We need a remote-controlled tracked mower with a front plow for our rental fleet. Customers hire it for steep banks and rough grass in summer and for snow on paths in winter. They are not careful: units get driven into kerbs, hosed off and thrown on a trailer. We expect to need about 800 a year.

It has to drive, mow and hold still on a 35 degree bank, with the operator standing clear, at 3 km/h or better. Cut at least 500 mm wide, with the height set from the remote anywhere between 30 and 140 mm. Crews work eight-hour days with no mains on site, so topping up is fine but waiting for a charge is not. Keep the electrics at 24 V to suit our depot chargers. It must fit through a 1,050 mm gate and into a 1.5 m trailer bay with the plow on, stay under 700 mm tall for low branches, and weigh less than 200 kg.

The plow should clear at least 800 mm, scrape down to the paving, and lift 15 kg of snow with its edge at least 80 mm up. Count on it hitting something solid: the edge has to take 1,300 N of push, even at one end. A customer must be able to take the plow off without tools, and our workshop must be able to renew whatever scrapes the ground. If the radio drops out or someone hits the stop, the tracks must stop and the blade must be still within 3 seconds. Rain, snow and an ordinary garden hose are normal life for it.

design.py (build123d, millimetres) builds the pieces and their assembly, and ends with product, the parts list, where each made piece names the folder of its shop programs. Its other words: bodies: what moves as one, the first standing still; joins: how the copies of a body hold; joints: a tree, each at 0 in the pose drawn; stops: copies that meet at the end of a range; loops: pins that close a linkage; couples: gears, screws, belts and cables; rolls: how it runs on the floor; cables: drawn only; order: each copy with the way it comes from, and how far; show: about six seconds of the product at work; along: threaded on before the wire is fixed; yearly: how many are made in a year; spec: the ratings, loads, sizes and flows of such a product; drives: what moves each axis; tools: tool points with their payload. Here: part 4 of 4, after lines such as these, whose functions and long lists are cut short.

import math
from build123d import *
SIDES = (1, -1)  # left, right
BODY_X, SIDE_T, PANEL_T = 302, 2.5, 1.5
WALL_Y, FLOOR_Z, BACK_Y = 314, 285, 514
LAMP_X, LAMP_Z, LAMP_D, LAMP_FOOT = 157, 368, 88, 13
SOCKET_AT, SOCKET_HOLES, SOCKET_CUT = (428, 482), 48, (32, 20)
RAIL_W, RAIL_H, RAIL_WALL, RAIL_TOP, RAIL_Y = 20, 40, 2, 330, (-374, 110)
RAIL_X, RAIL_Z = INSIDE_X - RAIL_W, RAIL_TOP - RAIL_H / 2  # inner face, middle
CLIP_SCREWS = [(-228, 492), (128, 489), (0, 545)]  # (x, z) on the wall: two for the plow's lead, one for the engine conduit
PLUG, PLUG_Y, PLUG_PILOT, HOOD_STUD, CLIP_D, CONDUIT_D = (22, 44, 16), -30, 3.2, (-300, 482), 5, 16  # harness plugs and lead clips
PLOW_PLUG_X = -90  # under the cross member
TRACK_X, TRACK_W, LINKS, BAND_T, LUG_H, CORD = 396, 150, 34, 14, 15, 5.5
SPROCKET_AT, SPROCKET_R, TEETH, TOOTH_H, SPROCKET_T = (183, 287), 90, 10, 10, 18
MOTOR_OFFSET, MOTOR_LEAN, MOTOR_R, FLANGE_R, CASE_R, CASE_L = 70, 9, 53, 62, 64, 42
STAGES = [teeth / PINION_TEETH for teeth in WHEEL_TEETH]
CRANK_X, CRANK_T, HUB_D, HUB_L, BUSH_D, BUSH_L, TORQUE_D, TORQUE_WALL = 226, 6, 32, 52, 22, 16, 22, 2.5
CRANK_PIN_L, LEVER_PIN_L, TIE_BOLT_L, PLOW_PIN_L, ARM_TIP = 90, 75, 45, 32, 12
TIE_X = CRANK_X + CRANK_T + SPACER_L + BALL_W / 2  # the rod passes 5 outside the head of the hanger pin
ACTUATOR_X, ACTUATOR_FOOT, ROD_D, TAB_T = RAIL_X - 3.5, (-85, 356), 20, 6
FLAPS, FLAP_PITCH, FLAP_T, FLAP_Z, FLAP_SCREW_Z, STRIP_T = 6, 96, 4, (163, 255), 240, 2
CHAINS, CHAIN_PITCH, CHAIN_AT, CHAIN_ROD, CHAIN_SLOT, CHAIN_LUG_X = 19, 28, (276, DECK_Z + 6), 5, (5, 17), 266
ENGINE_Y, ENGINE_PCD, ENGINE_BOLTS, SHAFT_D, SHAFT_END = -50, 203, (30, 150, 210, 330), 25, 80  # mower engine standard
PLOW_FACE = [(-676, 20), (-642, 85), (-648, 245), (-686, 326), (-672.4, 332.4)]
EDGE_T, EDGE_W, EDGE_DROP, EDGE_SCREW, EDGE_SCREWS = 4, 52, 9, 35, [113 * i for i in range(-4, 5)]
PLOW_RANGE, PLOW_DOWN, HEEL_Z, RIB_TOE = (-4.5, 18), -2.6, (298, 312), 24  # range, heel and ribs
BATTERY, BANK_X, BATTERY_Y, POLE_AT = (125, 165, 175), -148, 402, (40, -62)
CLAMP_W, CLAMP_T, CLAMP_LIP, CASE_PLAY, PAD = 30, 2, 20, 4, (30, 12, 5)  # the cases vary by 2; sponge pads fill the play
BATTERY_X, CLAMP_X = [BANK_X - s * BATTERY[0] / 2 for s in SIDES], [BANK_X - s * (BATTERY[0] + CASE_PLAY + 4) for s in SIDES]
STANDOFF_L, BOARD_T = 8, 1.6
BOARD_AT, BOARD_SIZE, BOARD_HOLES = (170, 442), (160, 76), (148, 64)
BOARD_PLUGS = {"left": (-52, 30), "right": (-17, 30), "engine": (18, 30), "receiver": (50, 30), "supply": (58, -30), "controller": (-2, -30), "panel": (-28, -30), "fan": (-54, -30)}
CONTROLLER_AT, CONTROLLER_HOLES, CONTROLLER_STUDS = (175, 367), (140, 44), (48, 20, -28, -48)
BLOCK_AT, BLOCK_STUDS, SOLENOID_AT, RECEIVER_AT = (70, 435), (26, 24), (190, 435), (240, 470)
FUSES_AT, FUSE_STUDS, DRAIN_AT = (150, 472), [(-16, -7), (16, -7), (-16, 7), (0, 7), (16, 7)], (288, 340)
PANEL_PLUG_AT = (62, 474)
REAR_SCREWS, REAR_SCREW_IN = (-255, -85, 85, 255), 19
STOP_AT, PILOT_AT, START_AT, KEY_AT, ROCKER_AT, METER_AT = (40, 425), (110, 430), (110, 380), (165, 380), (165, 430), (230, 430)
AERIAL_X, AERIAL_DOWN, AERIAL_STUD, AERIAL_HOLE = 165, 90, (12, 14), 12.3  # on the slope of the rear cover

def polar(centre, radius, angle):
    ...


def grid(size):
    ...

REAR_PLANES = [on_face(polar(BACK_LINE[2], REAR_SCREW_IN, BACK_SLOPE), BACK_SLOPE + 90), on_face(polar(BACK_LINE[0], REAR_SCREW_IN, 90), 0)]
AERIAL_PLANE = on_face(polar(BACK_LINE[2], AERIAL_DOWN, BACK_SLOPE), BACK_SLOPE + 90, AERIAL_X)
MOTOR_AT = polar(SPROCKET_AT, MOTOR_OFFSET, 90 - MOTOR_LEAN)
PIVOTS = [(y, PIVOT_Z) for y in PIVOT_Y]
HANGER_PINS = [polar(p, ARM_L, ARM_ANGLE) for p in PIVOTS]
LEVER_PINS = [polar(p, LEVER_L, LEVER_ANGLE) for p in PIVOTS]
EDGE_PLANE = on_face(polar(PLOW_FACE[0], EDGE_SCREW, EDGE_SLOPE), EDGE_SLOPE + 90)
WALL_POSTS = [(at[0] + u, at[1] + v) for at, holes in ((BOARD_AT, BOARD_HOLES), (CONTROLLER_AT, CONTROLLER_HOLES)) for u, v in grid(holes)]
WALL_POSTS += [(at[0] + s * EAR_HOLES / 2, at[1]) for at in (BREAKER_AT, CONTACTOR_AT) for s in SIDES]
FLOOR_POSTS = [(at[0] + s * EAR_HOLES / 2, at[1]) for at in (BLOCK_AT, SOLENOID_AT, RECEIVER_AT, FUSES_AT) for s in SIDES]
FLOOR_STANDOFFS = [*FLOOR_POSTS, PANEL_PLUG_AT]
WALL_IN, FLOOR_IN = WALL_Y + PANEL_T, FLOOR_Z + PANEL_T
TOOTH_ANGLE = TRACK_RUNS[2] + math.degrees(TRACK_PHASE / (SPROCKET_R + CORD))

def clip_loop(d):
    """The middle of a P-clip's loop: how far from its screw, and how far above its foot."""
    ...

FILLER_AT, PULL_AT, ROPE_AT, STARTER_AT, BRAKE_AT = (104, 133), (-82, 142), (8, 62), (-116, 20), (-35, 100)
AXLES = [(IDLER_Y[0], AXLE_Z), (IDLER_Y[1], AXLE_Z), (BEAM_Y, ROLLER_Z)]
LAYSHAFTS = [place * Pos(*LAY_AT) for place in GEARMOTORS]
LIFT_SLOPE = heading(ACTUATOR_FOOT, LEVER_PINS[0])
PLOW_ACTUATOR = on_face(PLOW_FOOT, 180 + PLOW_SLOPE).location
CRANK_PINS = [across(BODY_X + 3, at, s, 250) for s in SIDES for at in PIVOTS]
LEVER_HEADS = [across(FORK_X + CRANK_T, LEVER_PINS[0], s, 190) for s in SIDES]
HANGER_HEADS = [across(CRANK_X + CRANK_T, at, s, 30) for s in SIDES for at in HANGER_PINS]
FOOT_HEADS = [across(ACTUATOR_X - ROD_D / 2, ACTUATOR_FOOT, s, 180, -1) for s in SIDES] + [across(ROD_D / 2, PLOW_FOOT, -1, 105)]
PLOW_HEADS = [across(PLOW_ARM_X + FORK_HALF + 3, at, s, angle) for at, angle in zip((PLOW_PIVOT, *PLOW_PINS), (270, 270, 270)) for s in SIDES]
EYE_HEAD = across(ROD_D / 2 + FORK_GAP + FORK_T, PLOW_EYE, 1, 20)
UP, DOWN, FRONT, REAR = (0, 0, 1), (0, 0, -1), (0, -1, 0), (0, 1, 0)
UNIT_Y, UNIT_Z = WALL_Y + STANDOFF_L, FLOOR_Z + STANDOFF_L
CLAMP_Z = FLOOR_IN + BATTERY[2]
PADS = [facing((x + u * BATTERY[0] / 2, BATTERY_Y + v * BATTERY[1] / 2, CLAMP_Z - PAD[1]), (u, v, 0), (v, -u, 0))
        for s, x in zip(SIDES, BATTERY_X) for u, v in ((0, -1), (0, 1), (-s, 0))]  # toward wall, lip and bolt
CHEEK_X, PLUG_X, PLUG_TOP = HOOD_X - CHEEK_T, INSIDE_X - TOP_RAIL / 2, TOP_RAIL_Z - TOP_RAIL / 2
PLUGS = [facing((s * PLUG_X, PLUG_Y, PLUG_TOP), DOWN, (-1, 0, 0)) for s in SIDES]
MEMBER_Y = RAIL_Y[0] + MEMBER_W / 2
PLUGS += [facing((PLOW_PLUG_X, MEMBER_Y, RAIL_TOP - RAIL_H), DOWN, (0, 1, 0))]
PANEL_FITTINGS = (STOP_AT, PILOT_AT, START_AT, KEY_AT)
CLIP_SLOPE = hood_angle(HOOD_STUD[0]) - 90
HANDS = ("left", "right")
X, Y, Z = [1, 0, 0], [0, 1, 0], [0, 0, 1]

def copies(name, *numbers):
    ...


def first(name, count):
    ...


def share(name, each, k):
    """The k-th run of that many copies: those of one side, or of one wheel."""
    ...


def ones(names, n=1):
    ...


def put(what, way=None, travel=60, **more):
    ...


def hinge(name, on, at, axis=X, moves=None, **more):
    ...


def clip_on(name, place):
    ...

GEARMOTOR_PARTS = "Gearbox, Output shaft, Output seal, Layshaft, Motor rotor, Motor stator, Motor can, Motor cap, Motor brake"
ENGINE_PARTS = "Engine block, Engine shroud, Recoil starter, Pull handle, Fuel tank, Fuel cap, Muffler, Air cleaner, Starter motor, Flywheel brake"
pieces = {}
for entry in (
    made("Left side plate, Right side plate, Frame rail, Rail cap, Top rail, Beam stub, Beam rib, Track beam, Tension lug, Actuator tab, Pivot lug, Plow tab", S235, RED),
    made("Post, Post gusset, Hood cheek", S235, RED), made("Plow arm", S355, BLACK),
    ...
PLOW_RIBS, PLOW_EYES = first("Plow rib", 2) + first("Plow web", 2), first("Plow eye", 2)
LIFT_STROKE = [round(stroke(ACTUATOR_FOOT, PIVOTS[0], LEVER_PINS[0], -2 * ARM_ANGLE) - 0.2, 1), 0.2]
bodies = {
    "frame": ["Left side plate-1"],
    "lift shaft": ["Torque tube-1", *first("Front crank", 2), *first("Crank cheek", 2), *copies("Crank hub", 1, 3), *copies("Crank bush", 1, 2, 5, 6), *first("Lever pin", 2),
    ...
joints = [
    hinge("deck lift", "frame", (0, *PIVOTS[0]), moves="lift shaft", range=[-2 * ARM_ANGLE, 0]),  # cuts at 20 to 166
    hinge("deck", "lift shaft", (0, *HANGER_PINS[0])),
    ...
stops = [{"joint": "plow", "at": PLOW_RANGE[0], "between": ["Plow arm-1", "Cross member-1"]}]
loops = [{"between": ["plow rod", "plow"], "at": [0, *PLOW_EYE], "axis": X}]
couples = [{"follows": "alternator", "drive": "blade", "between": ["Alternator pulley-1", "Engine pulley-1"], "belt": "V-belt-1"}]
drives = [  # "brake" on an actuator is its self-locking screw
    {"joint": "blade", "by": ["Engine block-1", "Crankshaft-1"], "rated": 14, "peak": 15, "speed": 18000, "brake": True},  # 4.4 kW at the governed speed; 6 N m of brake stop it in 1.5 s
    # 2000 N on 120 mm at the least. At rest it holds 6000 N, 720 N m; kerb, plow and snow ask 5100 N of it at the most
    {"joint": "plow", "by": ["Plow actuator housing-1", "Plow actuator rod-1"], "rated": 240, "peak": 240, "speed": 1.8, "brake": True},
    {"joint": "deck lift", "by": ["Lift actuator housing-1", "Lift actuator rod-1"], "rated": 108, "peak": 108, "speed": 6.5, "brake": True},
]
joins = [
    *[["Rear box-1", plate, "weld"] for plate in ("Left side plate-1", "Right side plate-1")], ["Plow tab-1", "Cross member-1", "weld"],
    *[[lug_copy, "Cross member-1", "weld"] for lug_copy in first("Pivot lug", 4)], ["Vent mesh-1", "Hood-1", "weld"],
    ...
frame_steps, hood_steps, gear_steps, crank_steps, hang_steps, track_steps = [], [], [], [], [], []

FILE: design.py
for k, (s, hand) in enumerate(zip(SIDES, HANDS)):
    n, outside, inside, plate = k + 1, (s, 0, 0), (-s, 0, 0), f"{hand.title()} side plate-1"
    joins += [[part, plate, "weld"] for part in ones("Frame rail, Top rail, Motor plate, Post, Beam rib, Cover ledge", n) + share("Beam stub", 2, k)]
    joins += [[part, f"Track beam-{n}", "weld"] for part in [f"Beam rib-{n}", *share("Beam stub", 2, k), *share("Tension lug", 3, k)]]
    joins += [[f"Frame rail-{n}", part, "weld"] for part in ("Cross member-1", f"Rail cap-{n}", f"Actuator tab-{n}", f"Post-{n}", *share("Post gusset", 2, k))]
    joins += [[part, f"Post-{n}", "weld"] for part in share("Post gusset", 2, k)] + [[part, f"Hood cheek-{n}", "press"] for part in [*share("Hood nut", 5, k), f"Hood stud-{n}"]]
    joins += [[f"Hood cheek-{n}", "Hood-1", "weld"], [f"Front crank-{n}", "Torque tube-1", "weld"], [f"Crank cheek-{n}", "Torque tube-1", "weld"],
              [f"Crank hub-{2 * n - 1}", f"Front crank-{n}", "weld"], [f"Crank hub-{2 * n}", f"Rear crank-{n}", "weld"]]
    frame_steps += [{"group": f"{hand} side", "steps": [
        put(plate), put(ones("Frame rail, Top rail, Motor plate, Cover ledge", n), inside), put([f"Actuator tab-{n}", f"Post-{n}"], inside), put(share("Post gusset", 2, k), inside),
        put(f"Rail cap-{n}", FRONT), put([f"Beam rib-{n}", *share("Beam stub", 2, k)], outside),
        put(f"Track beam-{n}", outside), put(share("Tension lug", 3, k)[:2], outside), put(f"Tension lug-{3 * n}", REAR)]}]
    hood_steps += [{"group": f"{hand} cheek", "steps": [put(f"Hood cheek-{n}"), put(share("Hood nut", 5, k), inside, 20), put(f"Hood stud-{n}", outside, 20)]},
                   put(f"@{hand} cheek", (0, 0.7, -0.7))]

    bodies |= {f"{hand} sprocket": ones("Sprocket, Output shaft, Sprocket key, Sprocket washer, Sprocket bolt", n), f"{hand} layshaft": [f"Layshaft-{n}"], f"{hand} rotor": [f"Motor rotor-{n}"]}
    joints += [hinge(f"{hand} track", "frame", (s * TRACK_X, *SPROCKET_AT), moves=f"{hand} sprocket"), hinge(f"{hand} layshaft", "frame", LAYSHAFTS[k].position),
               hinge(f"{hand} rotor", "frame", (s * BODY_X, *MOTOR_AT))]
    couples += [{"follows": f"{hand} layshaft", "drive": f"{hand} track", "ratio": -STAGES[1], "between": ones("Layshaft, Output shaft", n), "unit": True},
                {"follows": f"{hand} rotor", "drive": f"{hand} layshaft", "ratio": -STAGES[0], "between": ones("Motor rotor, Layshaft", n), "unit": True}]
    drives += [{"joint": f"{hand} track", "by": ones("Motor stator, Motor rotor", n), "rated": 60, "peak": 120, "speed": 640, "brake": True}]  # 2.4 N m x 28 x 0.9, twice that for seconds; 3.9 km/h
    gear_steps += [put(ones(GEARMOTOR_PARTS, n) + share("Output bearing", 2, k) + share("Rotor bearing", 2, k) + share("Layshaft bearing", 2, k), outside, 250), put(share("Gearbox screw", 4, k), outside),
                   put(f"Sprocket key-{n}", (0, *polar((0, 0), 1, TOOTH_ANGLE)), 10), put(f"Sprocket-{n}", outside), put(f"Sprocket washer-{n}", outside), put(f"Sprocket bolt-{n}", outside)]

    # Idlers and roller
    for i, (what, at) in enumerate(zip(("front idler", "rear idler", "roller"), AXLES)):
        w, name = 3 * k + i, f"{hand} {what}"
        wheel_copy = f"Roller-{n}" if i == 2 else f"Idler-{2 * k + i + 1}"
        inner, outer = share("Wheel bearing inner ring", 2, w), share("Wheel bearing outer ring", 2, w)
        bodies[name] = [wheel_copy, *outer, *ones("Bearing spacer, Circlip", w + 1)]
        joints += [hinge(name, "frame", (s * TRACK_X, *at))]
        couples += [{"follows": name, "drive": f"{hand} track", "between": [wheel_copy, f"Sprocket-{n}"], "belt": f"Track-{n}"}]
        joins += [[ring, wheel_copy, "press"] for ring in outer]
        gear_steps += [{"group": name, "steps": [  # each bearing is pressed by its outer ring
            put(wheel_copy), put([inner[0], outer[0]], outside), put(f"Axle-{w + 1}", outside, 80), put(f"Bearing spacer-{w + 1}", outside), put([inner[1], outer[1]], outside, 40),
            put(f"Circlip-{w + 1}", outside, 30), put(f"Axle sleeve-{2 * w + 1}", inside, 30), put(f"Axle sleeve-{2 * w + 2}", outside, 30)]}, put(f"@{name}", DOWN, 160)]
        if i < 2:  # a tension screw at each end of the axle
            t, away, toward = 2 * k + i + 1, (0, 2 * i - 1, 0), (0, 1 - 2 * i, 0)
            gear_steps += [{"group": f"{name} tensioner", "steps": [put(f"Tension screw-{t}"), put(f"Tension nut-{t}", toward, 40)]},
                           put(f"@{name} tensioner", away, 30), put(f"Idler spacer-{t}", UP, 30), put(f"Idler bolt-{t}", outside), put(f"Tension lock nut-{t}", toward, 30),
                           {"group": f"{name} inner tensioner", "steps": [put(f"Tension screw-{t + 4}"), put(f"Tension lock nut-{t + 4}", toward, 60), put(f"Tension nut-{t + 4}", toward, 50)]},
                           put(f"@{name} inner tensioner", away, 40), put(f"Idler spacer-{t + 4}", UP, 30), put(f"Idler bolt-{t + 4}", inside)]
    gear_steps += [put(f"Axle washer-{n}", outside), put(f"Axle bolt-{n}", outside), put(f"Axle washer-{n + 2}", inside, 10), put(f"Axle bolt-{n + 2}", inside, 27)]
    track_steps += [put(f"Track-{n}", in_place="wound")]  # endless, levered over the slackened idlers

    # Deck lift: the rear crank and the tie rod close two parallelograms
    bodies |= {f"{hand} rear crank": [*ones("Rear crank, Tie bolt, Tie bolt nut", n), *ones("Crank hub, Lever washer, Ball spacer, Rod end ball, Hanger pin, Hanger clip", 2 * n),
                                      *share("Crank bush", 2, 2 * k + 1)],
               f"{hand} tie rod": [f"Tie rod-{n}", *share("Rod end", 2, k), *share("Tie rod nut", 2, k)],
               f"{hand} lift actuator": ones("Lift actuator housing, Lift actuator motor, Lift actuator cap", n), f"{hand} lift rod": [f"Lift actuator rod-{n}"]}
    joints += [hinge(f"{hand} rear crank", "frame", (s * CRANK_X, *PIVOTS[1])), hinge(f"{hand} tie rod", "lift shaft", (s * TIE_X, *LEVER_PINS[0])),
               hinge(f"{hand} lift actuator", "frame", (s * ACTUATOR_X, *ACTUATOR_FOOT)),
               {"name": f"{hand} lift rod", "type": "slide", "on": f"{hand} lift actuator", "moves": f"{hand} lift rod", "at": [s * ACTUATOR_X, *LEVER_PINS[0]],
                "axis": [0, *polar((0, 0), 1, LIFT_SLOPE)], "range": LIFT_STROKE}]
    loops += [{"between": [f"{hand} tie rod", f"{hand} rear crank"], "at": [s * TIE_X, *LEVER_PINS[1]], "axis": X},
              {"between": ["deck", f"{hand} rear crank"], "at": [s * CRANK_X, *HANGER_PINS[1]], "axis": X},
              {"between": [f"{hand} lift rod", "lift shaft"], "at": [s * ACTUATOR_X, *LEVER_PINS[0]], "axis": X}]
    crank_steps += [{"group": f"{hand} rear crank", "steps": [put(f"Rear crank-{n}"), put(f"Crank hub-{2 * n}", outside), put(f"Crank bush-{4 * n - 1}", inside), put(f"Crank bush-{4 * n}", outside)]},
                    put(f"@{hand} rear crank", inside, 80)]
    for p in (2 * k, 2 * k + 1):
        crank_steps += [put(f"Crank washer-{2 * p + 1}", outside, 10), put(f"Crank pin-{p + 1}", outside, 100), put(f"Crank washer-{2 * p + 2}", inside, 20), clip_on(f"Crank clip-{p + 1}", CRANK_PINS[p])]
        hang_steps += [put(f"Hanger pin-{p + 1}", outside, 25), clip_on(f"Hanger clip-{p + 1}", HANGER_HEADS[p])]
    hang_steps += [
        {"group": f"{hand} tie rod", "steps": [put(f"Tie rod-{n}"), put(f"Tie rod nut-{2 * n - 1}", FRONT, 30), put(f"Tie rod nut-{2 * n}", REAR, 30),
                                               put(ones("Rod end, Rod end ball", 2 * n - 1), FRONT, 30), put(ones("Rod end, Rod end ball", 2 * n), REAR, 30)]},
        put(f"@{hand} tie rod", path=[[0, 0, 5], [0, 60, 0], [0, 0, 100]]), put(f"Ball spacer-{2 * n - 1}", FRONT, 40), put(f"Ball spacer-{2 * n}", UP, 40),
        put(f"Lever washer-{2 * n}", inside, 15), put(f"Tie bolt-{n}", path=[[-s * (TIE_BOLT_L + 2), 0, 0], [0, 0, 250]]),
        put(f"Tie bolt nut-{n}", path=[[s * 20, 0, 0], [0, 0, 60], [-s * 45, 0, 0], [0, 0, 250]]),
        put(ones("Lift actuator housing, Lift actuator motor, Lift actuator cap, Lift actuator rod", n), UP, 200, turn={"at": [0, *ACTUATOR_FOOT], "axis": X, "angle": -30}),
        put(f"Foot pin-{n}", path=[[-s * 70, 0, 0], [0, 0, 250]]), clip_on(f"Foot clip-{n}", FOOT_HEADS[k]), put(f"Lever spacer-{n}", FRONT, 40),
        put(f"Lever pin-{n}", outside, 80), put(f"Lever washer-{2 * n - 1}", inside, 15),
        clip_on(f"Lever clip-{n}", LEVER_HEADS[k])]


def pin_plow(*numbers):
    return [step for n in numbers for s in [SIDES[(n - 1) % 2]] for step in (
        put(f"Plow washer-{n}", (s, 0, 0), 10), put(f"Plow pin-{n}", (s, 0, 0), 40), clip_on(f"Plow clip-{n}", PLOW_HEADS[n - 1]))]


LEFT, RIGHT, EDGE_OUT = (1, 0, 0), (-1, 0, 0), tuple(EDGE_PLANE.z_dir)
OVER_LIP, PAST_LEDGE = [[0, 10, 12], [0, 0, 43], [0, 250, 0]], [16, 0, 0]
order = [
    *frame_steps,
    {"group": "cross member", "steps": [put("Cross member-1"), put([*first("Pivot lug", 4), "Plow tab-1"], FRONT)]},
    {"group": "rear box", "steps": [  # the clinch parts go in at the press, before the box is welded
        put("Rear box-1"), put(first("Wall standoff", len(WALL_POSTS)), FRONT, 20), put(first("Floor standoff", len(FLOOR_STANDOFFS)), DOWN, 20),
        *[put(share("Rear nut", len(REAR_SCREWS), i), tuple(-plane.z_dir), 15) for i, plane in enumerate(REAR_PLANES)]]},
    put("@right side"), put(["@cross member"], LEFT), put("@rear box", LEFT), put("@left side", LEFT),
    put(first("Harness plug", len(PLUGS)), DOWN, 30), put([*first("Plug screw", 2), "Plug fixing-1"], DOWN, 30), put("Lead grommet-1", FRONT, 20),
    *gear_steps,
    {"group": "lift shaft", "steps": [
        put("Torque tube-1"), *[step for n, s in zip((1, 2), SIDES) for step in (put(f"Front crank-{n}", (s, 0, 0), 80), put(f"Crank hub-{2 * n - 1}", (s, 0, 0)), put(f"Crank cheek-{n}", (s, 0, 0)))],
        put(copies("Crank bush", 2, 5), LEFT, 30), put(copies("Crank bush", 1, 6), RIGHT, 30)]},
    put("@lift shaft", UP, 300), *crank_steps,
    {"group": "deck", "steps": [
        put("Deck-1"), put(first("Guard nut", 4), UP), put(first("Hanger", 4) + first("Chain lug", 2) + first("Deck rib", 2), UP), put(first("Deck tie", 2), UP), put("Deck wall-1", DOWN, 120),
        put([*ones(ENGINE_PARTS), "Crankshaft-1"], UP, 120), put(first("Engine bolt", 4), DOWN), put(["Alternator-1", "Alternator rotor-1"], UP), put(first("Alternator bolt", 4), DOWN),
        put("Engine key-1", REAR, 12), put("Alternator key-1", LEFT, 12), put(["Engine pulley-1", "Alternator pulley-1"], DOWN, 80), put("Pulley washer-1", DOWN), put("Pulley bolt-1", DOWN),
        put("V-belt-1", in_place="wound"),  # endless, laid over the pulleys with the alternator slid forward
        put("Belt guard-1", DOWN, 100), put(first("Guard screw", 4), DOWN),
        put("Blade hub-1", DOWN), put("Blade-1", DOWN), put(first("Blade screw", 2), DOWN), put("Blade washer-1", DOWN), put("Blade bolt-1", DOWN),
        put(first("Flap", FLAPS), FRONT), put("Flap strip-1", FRONT), put(first("Flap screw", 2 * FLAPS), FRONT), put(first("Flap nut", 2 * FLAPS), REAR, 20),
        put(first("Chain", CHAINS), DOWN, 30), put("Chain rod-1", LEFT, 600), put("Chain rod nut-1", LEFT), put("Chain rod nut-2", RIGHT)]},
    put("@deck", DOWN, 650), *hang_steps, *track_steps,
    {"group": "alternator cover", "steps": [put("Alternator cover-1"), put(first("Cover nut", 3), FRONT, 20)]},
    put("@alternator cover", UP, 250), put(first("Cover screw", 3), REAR, 30),
    put(first("Grommet", 2), FRONT, 20), put([*first("Cable clip", 2), "Conduit clip-1"], path=[[0, 25, 0], [0, 0, -40], [0, 250, 0]]), put(first("Clip screw", 3), FRONT, 20), put(first("Clip nut", 3), path=[[0, 25, 0], [0, 0, -40], [0, 250, 0]]),
    put(ones("Relay board, Motor controller, Breaker, Contactor"), path=[[0, 30, 0], [0, 0, 20], [0, 250, 0]]), put(first("Wall screw", len(WALL_POSTS)), REAR, 20),
    put(ones("Distribution block, Starter solenoid, Receiver, Fuse box, Panel plug"), path=[[0, 0, 60], [0, 250, 0]]), put([*first("Floor screw", len(FLOOR_POSTS)), "Plug fixing-2"], UP, 25),
    put("Fan-1", RIGHT, 20), put(["Fan grille-1", "Charging socket-1"], LEFT), put(first("Fan screw", 4) + first("Socket screw", 2), LEFT), put(first("Fan nut", 4) + first("Socket nut", 2), path=[[-25, 0, 0], [0, 250, 0]]),
    *[{"group": f"battery {k + 1}", "steps": [put(f"Battery-{k + 1}"), *[put(f"Battery pad-{i + 1}", tuple(PADS[i].z_axis.direction), 10) for i in range(3 * k, 3 * k + 3)]]} for k in range(2)],
    put("@battery 1", path=[[0, 4, 0], [BATTERY[0], 0, 0], *OVER_LIP]), put("@battery 2", path=[[0, 4, 0], *OVER_LIP]),
    put("Battery clamp-1", path=[[0, 0, CLAMP_LIP + 2], PAST_LEDGE, [0, 250, 0]]), put(first("Clamp bolt", 2), DOWN, 210), put(first("Clamp nut", 2), path=[[0, 0, 24], PAST_LEDGE, [0, 250, 0]]),
    {"group": "rear cover", "steps": [put("Rear cover-1"), put(ones("Stop button, Pilot lamp, Start button, Key switch, Light switch, Meter"), REAR), put(first("Panel nut", len(PANEL_FITTINGS)), FRONT),
                                      put("Aerial-1", tuple(AERIAL_PLANE.z_dir), 20), put("Aerial nut-1", tuple(-AERIAL_PLANE.z_dir), 20)]},
    put("Cover gasket-1", REAR, 150), put("@rear cover", REAR, 150), *[put(share("Rear screw", len(REAR_SCREWS), i), tuple(plane.z_dir), 20) for i, plane in enumerate(REAR_PLANES)],
    put(first("Plow arm", 2), FRONT, 100), *pin_plow(1, 2),
    put(ones("Plow actuator housing, Plow actuator motor, Plow actuator cap, Plow actuator rod"), tuple(PLOW_ACTUATOR.z_axis.direction)),
    put("Foot pin-3", RIGHT, 40), clip_on("Foot clip-3", FOOT_HEADS[2]),
    {"group": "hood", "steps": [put("Hood-1"), put("Vent mesh-1", DOWN), *hood_steps,
                                *[put(f"{name}-{n}", way, 20) for n, way in ((1, RIGHT), (2, LEFT)) for name in ("Hood clip", "Hood clip nut")],
                                put(first("Lamp body", 2) + first("Lamp lens", 2), REAR), put(first("Lamp screw", 2), DOWN)]},
    put("@hood", FRONT, 450), put(share("Hood screw", 5, 0), LEFT), put(share("Hood screw", 5, 1), RIGHT),
    {"group": "plow", "steps": [put("Plow plate-1"), put("Plow tube-1", REAR), put(PLOW_RIBS + PLOW_EYES, (0, *polar((0, 0), 1, 15))), put("Edge strip-1", EDGE_OUT),
                                put(first("Edge screw", len(EDGE_SCREWS)), EDGE_OUT), put(first("Edge nut", len(EDGE_SCREWS)), tuple(-EDGE_PLANE.z_dir), 15)]},
    put("@plow", FRONT, 200), *pin_plow(3, 4, 5, 6), put("Eye pin-1", LEFT, 45), put("Eye washer-1", RIGHT, 20), clip_on("Eye clip-1", EYE_HEAD),
]


def cable(d, *route, finish="black rubber", inside=()):
    """A cable along a route of (x, y, z) corners, bent at 3 d, or with the engine conduit at the corners that lie inside it.
    A fourth word names the body that carries a corner, if not the frame."""
    points, owners = [Vector(p[:3]) for p in route], [p[3] if len(p) > 3 else "frame" for p in route]
    ways = [(b - a).normalized() for a, b in zip(points, points[1:])]
    through = [(owners[0], points[0], ways[0])]
    for named, owner, corner, before, after in zip(route[1:], owners[1:], points[1:], ways, ways[1:]):
        back = 3.1 * (CONDUIT_D if named in inside else d) * math.tan(math.radians(before.get_angle(after)) / 2)
        through += [(owner, corner - before * back, before), (owner, corner + after * back, after)]
    through += [(owners[-1], points[-1], ways[-1])]
    return {"d": d, "finish": finish, "through": [[owner, list(at), list(way)] for owner, at, way in through]}


def engine_wire(d, start, end, **more):
    return cable(d, *start, *ENGINE_RUN, *[(*p, "deck") for p in end], inside=ENGINE_RUN[1:-1], **more)


def plug(name, reach):
    """The first two corners of a lead from one of the board's plugs."""
    x, z = BOARD_AT[0] - BOARD_PLUGS[name][0], BOARD_AT[1] + BOARD_PLUGS[name][1]
    return (x, UNIT_Y + BOARD_T + 8, z), (x, reach, z)


def panel_lead(at, depth, reach):
    return (at[0], reach, at[1]), (at[0], BACK_Y - depth, at[1])


PLUS = "red rubber"
POLES = [(x + s * POLE_AT[0], BATTERY_Y + POLE_AT[1], CLAMP_Z + 8) for x in BATTERY_X for s in (-1, 1)]
STUDS = [(CONTROLLER_AT[0] - u, UNIT_Y + 46, CONTROLLER_AT[1]) for u in CONTROLLER_STUDS]
BLOCK = [(BLOCK_AT[0] + u, BLOCK_AT[1] + v, UNIT_Z + 30) for u, v in grid(BLOCK_STUDS)]  # minus out, plus out, minus in, plus in
MOTOR_TOP = (MOTOR_AT[0], MOTOR_AT[1] + MOTOR_R)
FUSES = [(FUSES_AT[0] + u, FUSES_AT[1] + v, UNIT_Z + 28) for u, v in FUSE_STUDS]  # plus in, minus, alternator, socket, stop loop
CLIP_LOOP, CONDUIT_LOOP = clip_loop(CLIP_D), clip_loop(CONDUIT_D)
ENGINE_RUN = [(203, 435, 440), (190, 384, 530), *[(s * 70, WALL_IN + CONDUIT_LOOP[1], CLIP_SCREWS[2][1] - CONDUIT_LOOP[0]) for s in SIDES], (-165, 350, 528), (-268, 386, 492),
              (-272, 214, 502), (-268, 248, 379), (-160, 297, 414), (-154, 290, 297), (-116, 195, 305, "deck")]
PLUG_Z, LEAD_X = PLUG_TOP - 9, CHEEK_X - CLIP_LOOP[1]
PLUG_IN, PLUG_OUT = [[[(s * PLUG_X, PLUG_Y + way * (PLUG[1] / 2 + out), PLUG_Z) for out in (0, 50)[::-way]] for s in SIDES] for way in SIDES]
HOOD_RUNS = [[*[(s * LEAD_X, *polar(polar(HOOD_STUD, CLIP_LOOP[0], CLIP_SLOPE - 90), run, CLIP_SLOPE)) for run in (40, -50)], (s * 230, -385, 440)] for s in SIDES]

PANEL_IN = [(PANEL_PLUG_AT[0] - PLUG[1] / 2 - out, PANEL_PLUG_AT[1], UNIT_Z + 8) for out in (0, 18)] + [(22, 466, 345)]
PANEL_OUT, LOOM_END = [(PANEL_PLUG_AT[0] + PLUG[1] / 2 + out, PANEL_PLUG_AT[1], UNIT_Z + 8) for out in (0, 24)], (138, 455, 405)
WALL_RUN = [(x + reach, WALL_IN + CLIP_LOOP[1], z + CLIP_LOOP[0]) for (x, z), reaches in zip(CLIP_SCREWS[1::-1], ((26, -28), (28, -31))) for reach in reaches]
PLOW_LEAD_Z, IN_RAIL = RAIL_TOP - RAIL_H - 9, (-RAIL_X - RAIL_W / 2, RAIL_TOP - 7)
LIFT_RUNS = [[(s * 282, 150, 519), (s * 284, 50, 506), (s * 280, -170, 503), (s * ACTUATOR_X, -175, 455), (s * ACTUATOR_X, -116, 415, f"{hand} lift actuator")] for s, hand in zip(SIDES, HANDS)]

# Supply rails
#   24 V battery rail: two 12 V 24 Ah batteries; the fuse box takes the alternator (28 V, 54 A; 80 A fuse), the socket (5 A; 7.5 A) and the key switch (3 A)
#   24 V drive rail, 157 A for seconds: through the two-pole 125 A breaker and the contactor to the distribution block, 16 mm2
#   24 V auxiliary rail, 15 A fuse, 9 A peak: from the block to the relay board; 5 V logic rail, 0.2 A: from the board's converter
# Stop circuit, two channels behind the key switch; either one stops tracks and blade, and so does a broken lead
#   first contact of the stop button: the contactor's coil, which holds by its auxiliary contact and pulls in only when the key is turned on to reset
#   second contact: the controller's enable input (it precharges; without it the motors are shorted and their brakes close) and the flywheel brake's solenoid (0.5 A)
# Loads and inputs
#   track motors (37 A rated, 74 A peak), their brakes and Hall sensors: motor controller, one 14 mm conduit each; the brakes close without power
#   lift actuators (2 x 2 A): relays K1 and K2, by the side harnesses; headlamps (0.8 A): K3, by a plug of their own under each top rail, which frees the hood
#   plow actuator (3 A): K4 and K5, through the right frame rail to its plug under the cross member
#   starter (40 A): solenoid, switched by K6; K7 closes the return of the flywheel brake's solenoid, and earths the magneto when the rail or the radio drops
#   flywheel brake: without current its spring stops the blade and its own switch earths the magneto
#   engine conduit: starter lead, alternator plus and earth strap, 10 mm2 each, the ignition lead and the two leads of the flywheel brake
#   receiver, motor controller's command line and fan: a plug of the relay board
#   rear cover: its fittings share one loom to the panel plug; loom and aerial lead let the cover come 250 away before they are unplugged
# Where two leads run side by side they are drawn as one cable
cables = [
    cable(7, POLES[1], (*POLES[1][:2], 494), (*POLES[2][:2], 494), POLES[2]),
    cable(7, POLES[3], (*POLES[3][:2], 505), (33, 346, 505), (33, 346, 480), finish=PLUS),
    cable(7, POLES[0], (POLES[0][0], 425, 470), (51, 425, 470), (51, 370, 470)),
    cable(7, (33, 370, 408), (33, 400, 408), (30, 400, 350), (30, 372, 350), finish=PLUS),
    cable(7, (51, 370, 408), (*BLOCK[2][:2], 408), BLOCK[2]),
    cable(7, (54, 372, 350), (*BLOCK[3][:2], 350), BLOCK[3], finish=PLUS),
    cable(7, BLOCK[1], (*BLOCK[1][:2], 367), (STUDS[0][0] + 4, 423, 367), STUDS[0], finish=PLUS),
    cable(7, BLOCK[0], (*BLOCK[0][:2], 385), (STUDS[1][0], 447, 385), STUDS[1]),
    cable(7, (94, 428, 308), (130, 428, 308), (130, 435, 390), (177, 435, 390), (177, 435, 361), finish=PLUS),
    cable(14, STUDS[3], (STUDS[3][0], 412, 367), (272, 412, 494), (274, 262, 494), (250, *polar(MOTOR_AT, MOTOR_R, 45))),
    cable(14, STUDS[2], (STUDS[2][0], 432, 367), (215, 372, 547), (-165, 372, 547), (-260, 368, 511), (-260, 290, 511), (-262, MOTOR_TOP[0], 514), (-258, *MOTOR_TOP)),
    cable(CONDUIT_D, (203, 435, 361), *ENGINE_RUN, (-116, 0, 305, "deck")),
    engine_wire(5.5, [FUSES[2], (*FUSES[2][:2], 370)], [(-92, 186, 305), (-58, 186, 305)], finish=PLUS),
    engine_wire(5.5, [BLOCK[0], (*BLOCK[0][:2], 345), (150, 450, 400)], [(-100, 168, 305), (-51, 170, 305)]),
    cable(5.5, (-51, 170, 305, "deck"), (-70, 130, 305, "deck"), (-60, 9, 305, "deck")),  # earth strap, on to the engine block
    engine_wire(2.5, [*plug("engine", 385), (190, 425, 425)], [(-95, 100, 305), (-62, 7, 345)]),
    engine_wire(2.5, [*plug("engine", 385), (190, 425, 425)], [(-85, 120, 305), (BRAKE_AT[0], 95, 335), (BRAKE_AT[0], ENGINE_Y + BRAKE_AT[1] + 16, 335)]),
    engine_wire(2.5, [*PANEL_IN, (150, 452, 385)], [(-85, 120, 305), (BRAKE_AT[0], 95, 345), (BRAKE_AT[0], ENGINE_Y + BRAKE_AT[1] + 16, 345)], finish=PLUS),
    cable(8, *plug("left", 372), (261, 372, 510), (261, 280, 510), (282, 150, 519), *PLUG_IN[0]),
    cable(12, *plug("right", 400), (150, 398, 532), (-165, 398, 532), (-277, 390, 509), (-277, 250, 509), *PLUG_IN[1]),
    *[cable(4, *PLUG_OUT[k], *HOOD_RUNS[k], (s * LAMP_X, -372, 440), (s * LAMP_X, -409, LAMP_Z + 12)) for k, s in enumerate(SIDES)],
    cable(5, *plug("left", 372), (261, 372, 510), (261, 280, 510), *LIFT_RUNS[0]),
    cable(5, *plug("right", 400), (150, 398, 532), (-165, 398, 532), (-270, 385, 509), (-277, 250, 509), *LIFT_RUNS[1]),
    cable(4, *plug("right", 366), (176, 356, 502), *WALL_RUN, (-262, 250, 492), (-283, 150, 425), (-284, 124, 380), (IN_RAIL[0] + 3, 124, IN_RAIL[1]),
          (IN_RAIL[0], 90, IN_RAIL[1]), (IN_RAIL[0], -325, IN_RAIL[1]), (IN_RAIL[0], MEMBER_Y, RAIL_Z), (IN_RAIL[0], -392, RAIL_Z),
          (IN_RAIL[0], -392, PLOW_LEAD_Z), (-262, MEMBER_Y, PLOW_LEAD_Z), (PLOW_PLUG_X - PLUG[1] / 2, MEMBER_Y, PLOW_LEAD_Z)),
    cable(4, (PLOW_PLUG_X + PLUG[1] / 2, MEMBER_Y, PLOW_LEAD_Z), (42, MEMBER_Y, PLOW_LEAD_Z), (42, -388, 272), (42, -392, 200), (12, -392, 200), (12, -411, 233, "plow actuator")),
    cable(5, (83, 413, 305), (112, 385, 320), (112, 385, 412), *plug("supply", 360)[::-1], finish=PLUS),
    cable(4, (231, 470, 309), (231, 470, 340), (222, 455, 470), *plug("receiver", 360)[::-1]),
    cable(3, (249, 470, 309), (249, 470, 460), (70, 462, 460), (70, 438, 480), *[tuple(AERIAL_PLANE.from_local_coords((0, 0, -AERIAL_STUD[1] - out))) for out in (20, 0)]),  # aerial lead
    cable(4, *plug("controller", 380), (172, 380, 385), (172, 362, 385)),
    cable(4, *plug("engine", 385), (165, 400, 400), (190, 400, 325), (190, 417, 325)),
    cable(4, *plug("fan", 350), (245, 385, 400), (274, 385, 380)),
    cable(4, *PANEL_IN, (150, 440, 392), *plug("panel", 385)[::-1]),
    cable(6, *PANEL_OUT, (108, 492, 350), (255, 497, 350), (255, 497, 402), (LOOM_END[0], 497, LOOM_END[2]), LOOM_END),  # loom of the rear cover
    *[cable(2.5, LOOM_END, (LOOM_END[0], 442, LOOM_END[2]), *panel_lead((x + s * 4, z), depth, 445))
      for (x, z), depth in ((METER_AT, 20), (ROCKER_AT, 18), (PILOT_AT, 36), (START_AT, 36), (KEY_AT, 45), (STOP_AT, 45)) for s in SIDES],
    cable(5.5, (33, 358, 480), (33, 358, 503), (95, 430, 495), (*FUSES[0][:2], 460), FUSES[0], finish=PLUS),
    cable(4, (51, 346, 480), (51, 346, 497), (120, 425, 490), (*FUSES[1][:2], 460), FUSES[1]),
    cable(4, FUSES[3], (*FUSES[3][:2], 350), (240, 450, 420), (250, SOCKET_AT[0], SOCKET_AT[1] + 4), (280, SOCKET_AT[0], SOCKET_AT[1] + 4), finish=PLUS),
    cable(4, FUSES[1], (*FUSES[1][:2], 345), (245, 445, 410), (255, SOCKET_AT[0], SOCKET_AT[1] - 4), (280, SOCKET_AT[0], SOCKET_AT[1] - 4)),
    cable(2.5, *PANEL_IN, (*FUSES[4][:2], 345), FUSES[4], finish=PLUS),
    cable(2.5, *PANEL_IN, (20, 410, 336), (36, 366, 336), finish=PLUS),  # coil
    cable(2.5, *PANEL_IN, (22, 420, 365), (42, 390, 365), (42, 366, 365), finish=PLUS),  # auxiliary contact
    cable(2.5, *PANEL_IN, (150, 405, 385), (150, 362, 385), finish=PLUS),  # enable
    cable(2.5, (48, 366, 336), (40, 400, 336), (38, 447, 342), (*BLOCK[2][:2], 342), BLOCK[2]),
]

product = {
    "name": "Remote-controlled tracked mower with front plow",
    "yearly": 800,
    "pieces": pieces, "bodies": bodies, "joins": joins, "joints": joints, "stops": stops, "loops": loops, "couples": couples, "drives": drives, "cables": cables, "order": order,
    "tools": [{"on": "Edge strip-1", "at": [0, *PLOW_FACE[0]], "payload_kg": 15}],  # snow lifted on the plow, an estimate
    "rolls": {"along": [0, -1, 0], "wheels": [[f"{hand} roller", f"Roller-{k + 1}"] for k, hand in enumerate(HANDS)], "driven_by": "left roller"},
    "show": [
        {"move": {"plow": PLOW_RANGE[1]}, "seconds": 1},
        {"move": {"deck lift": -50, "blade": 720}, "seconds": 1.5},
        {"move": {"left track": 300, "right track": 300, "blade": 2160}, "seconds": 1.5, "steady": True},
        {"move": {"deck lift": 0, "plow": PLOW_DOWN}, "seconds": 1},
        {"move": {"left track": 540, "right track": 540}, "seconds": 1.2},
        {"light": True, "seconds": 0.5},
    ],
    "spec": {"grams": 150000, "size": [2 * TRACK_X + TRACK_W, None, None], "volts": 24,
             "loads": [{"on": "Edge strip-1", "newtons": 1300, "way": Y}]},  # the thrust at which the tracks slip
}
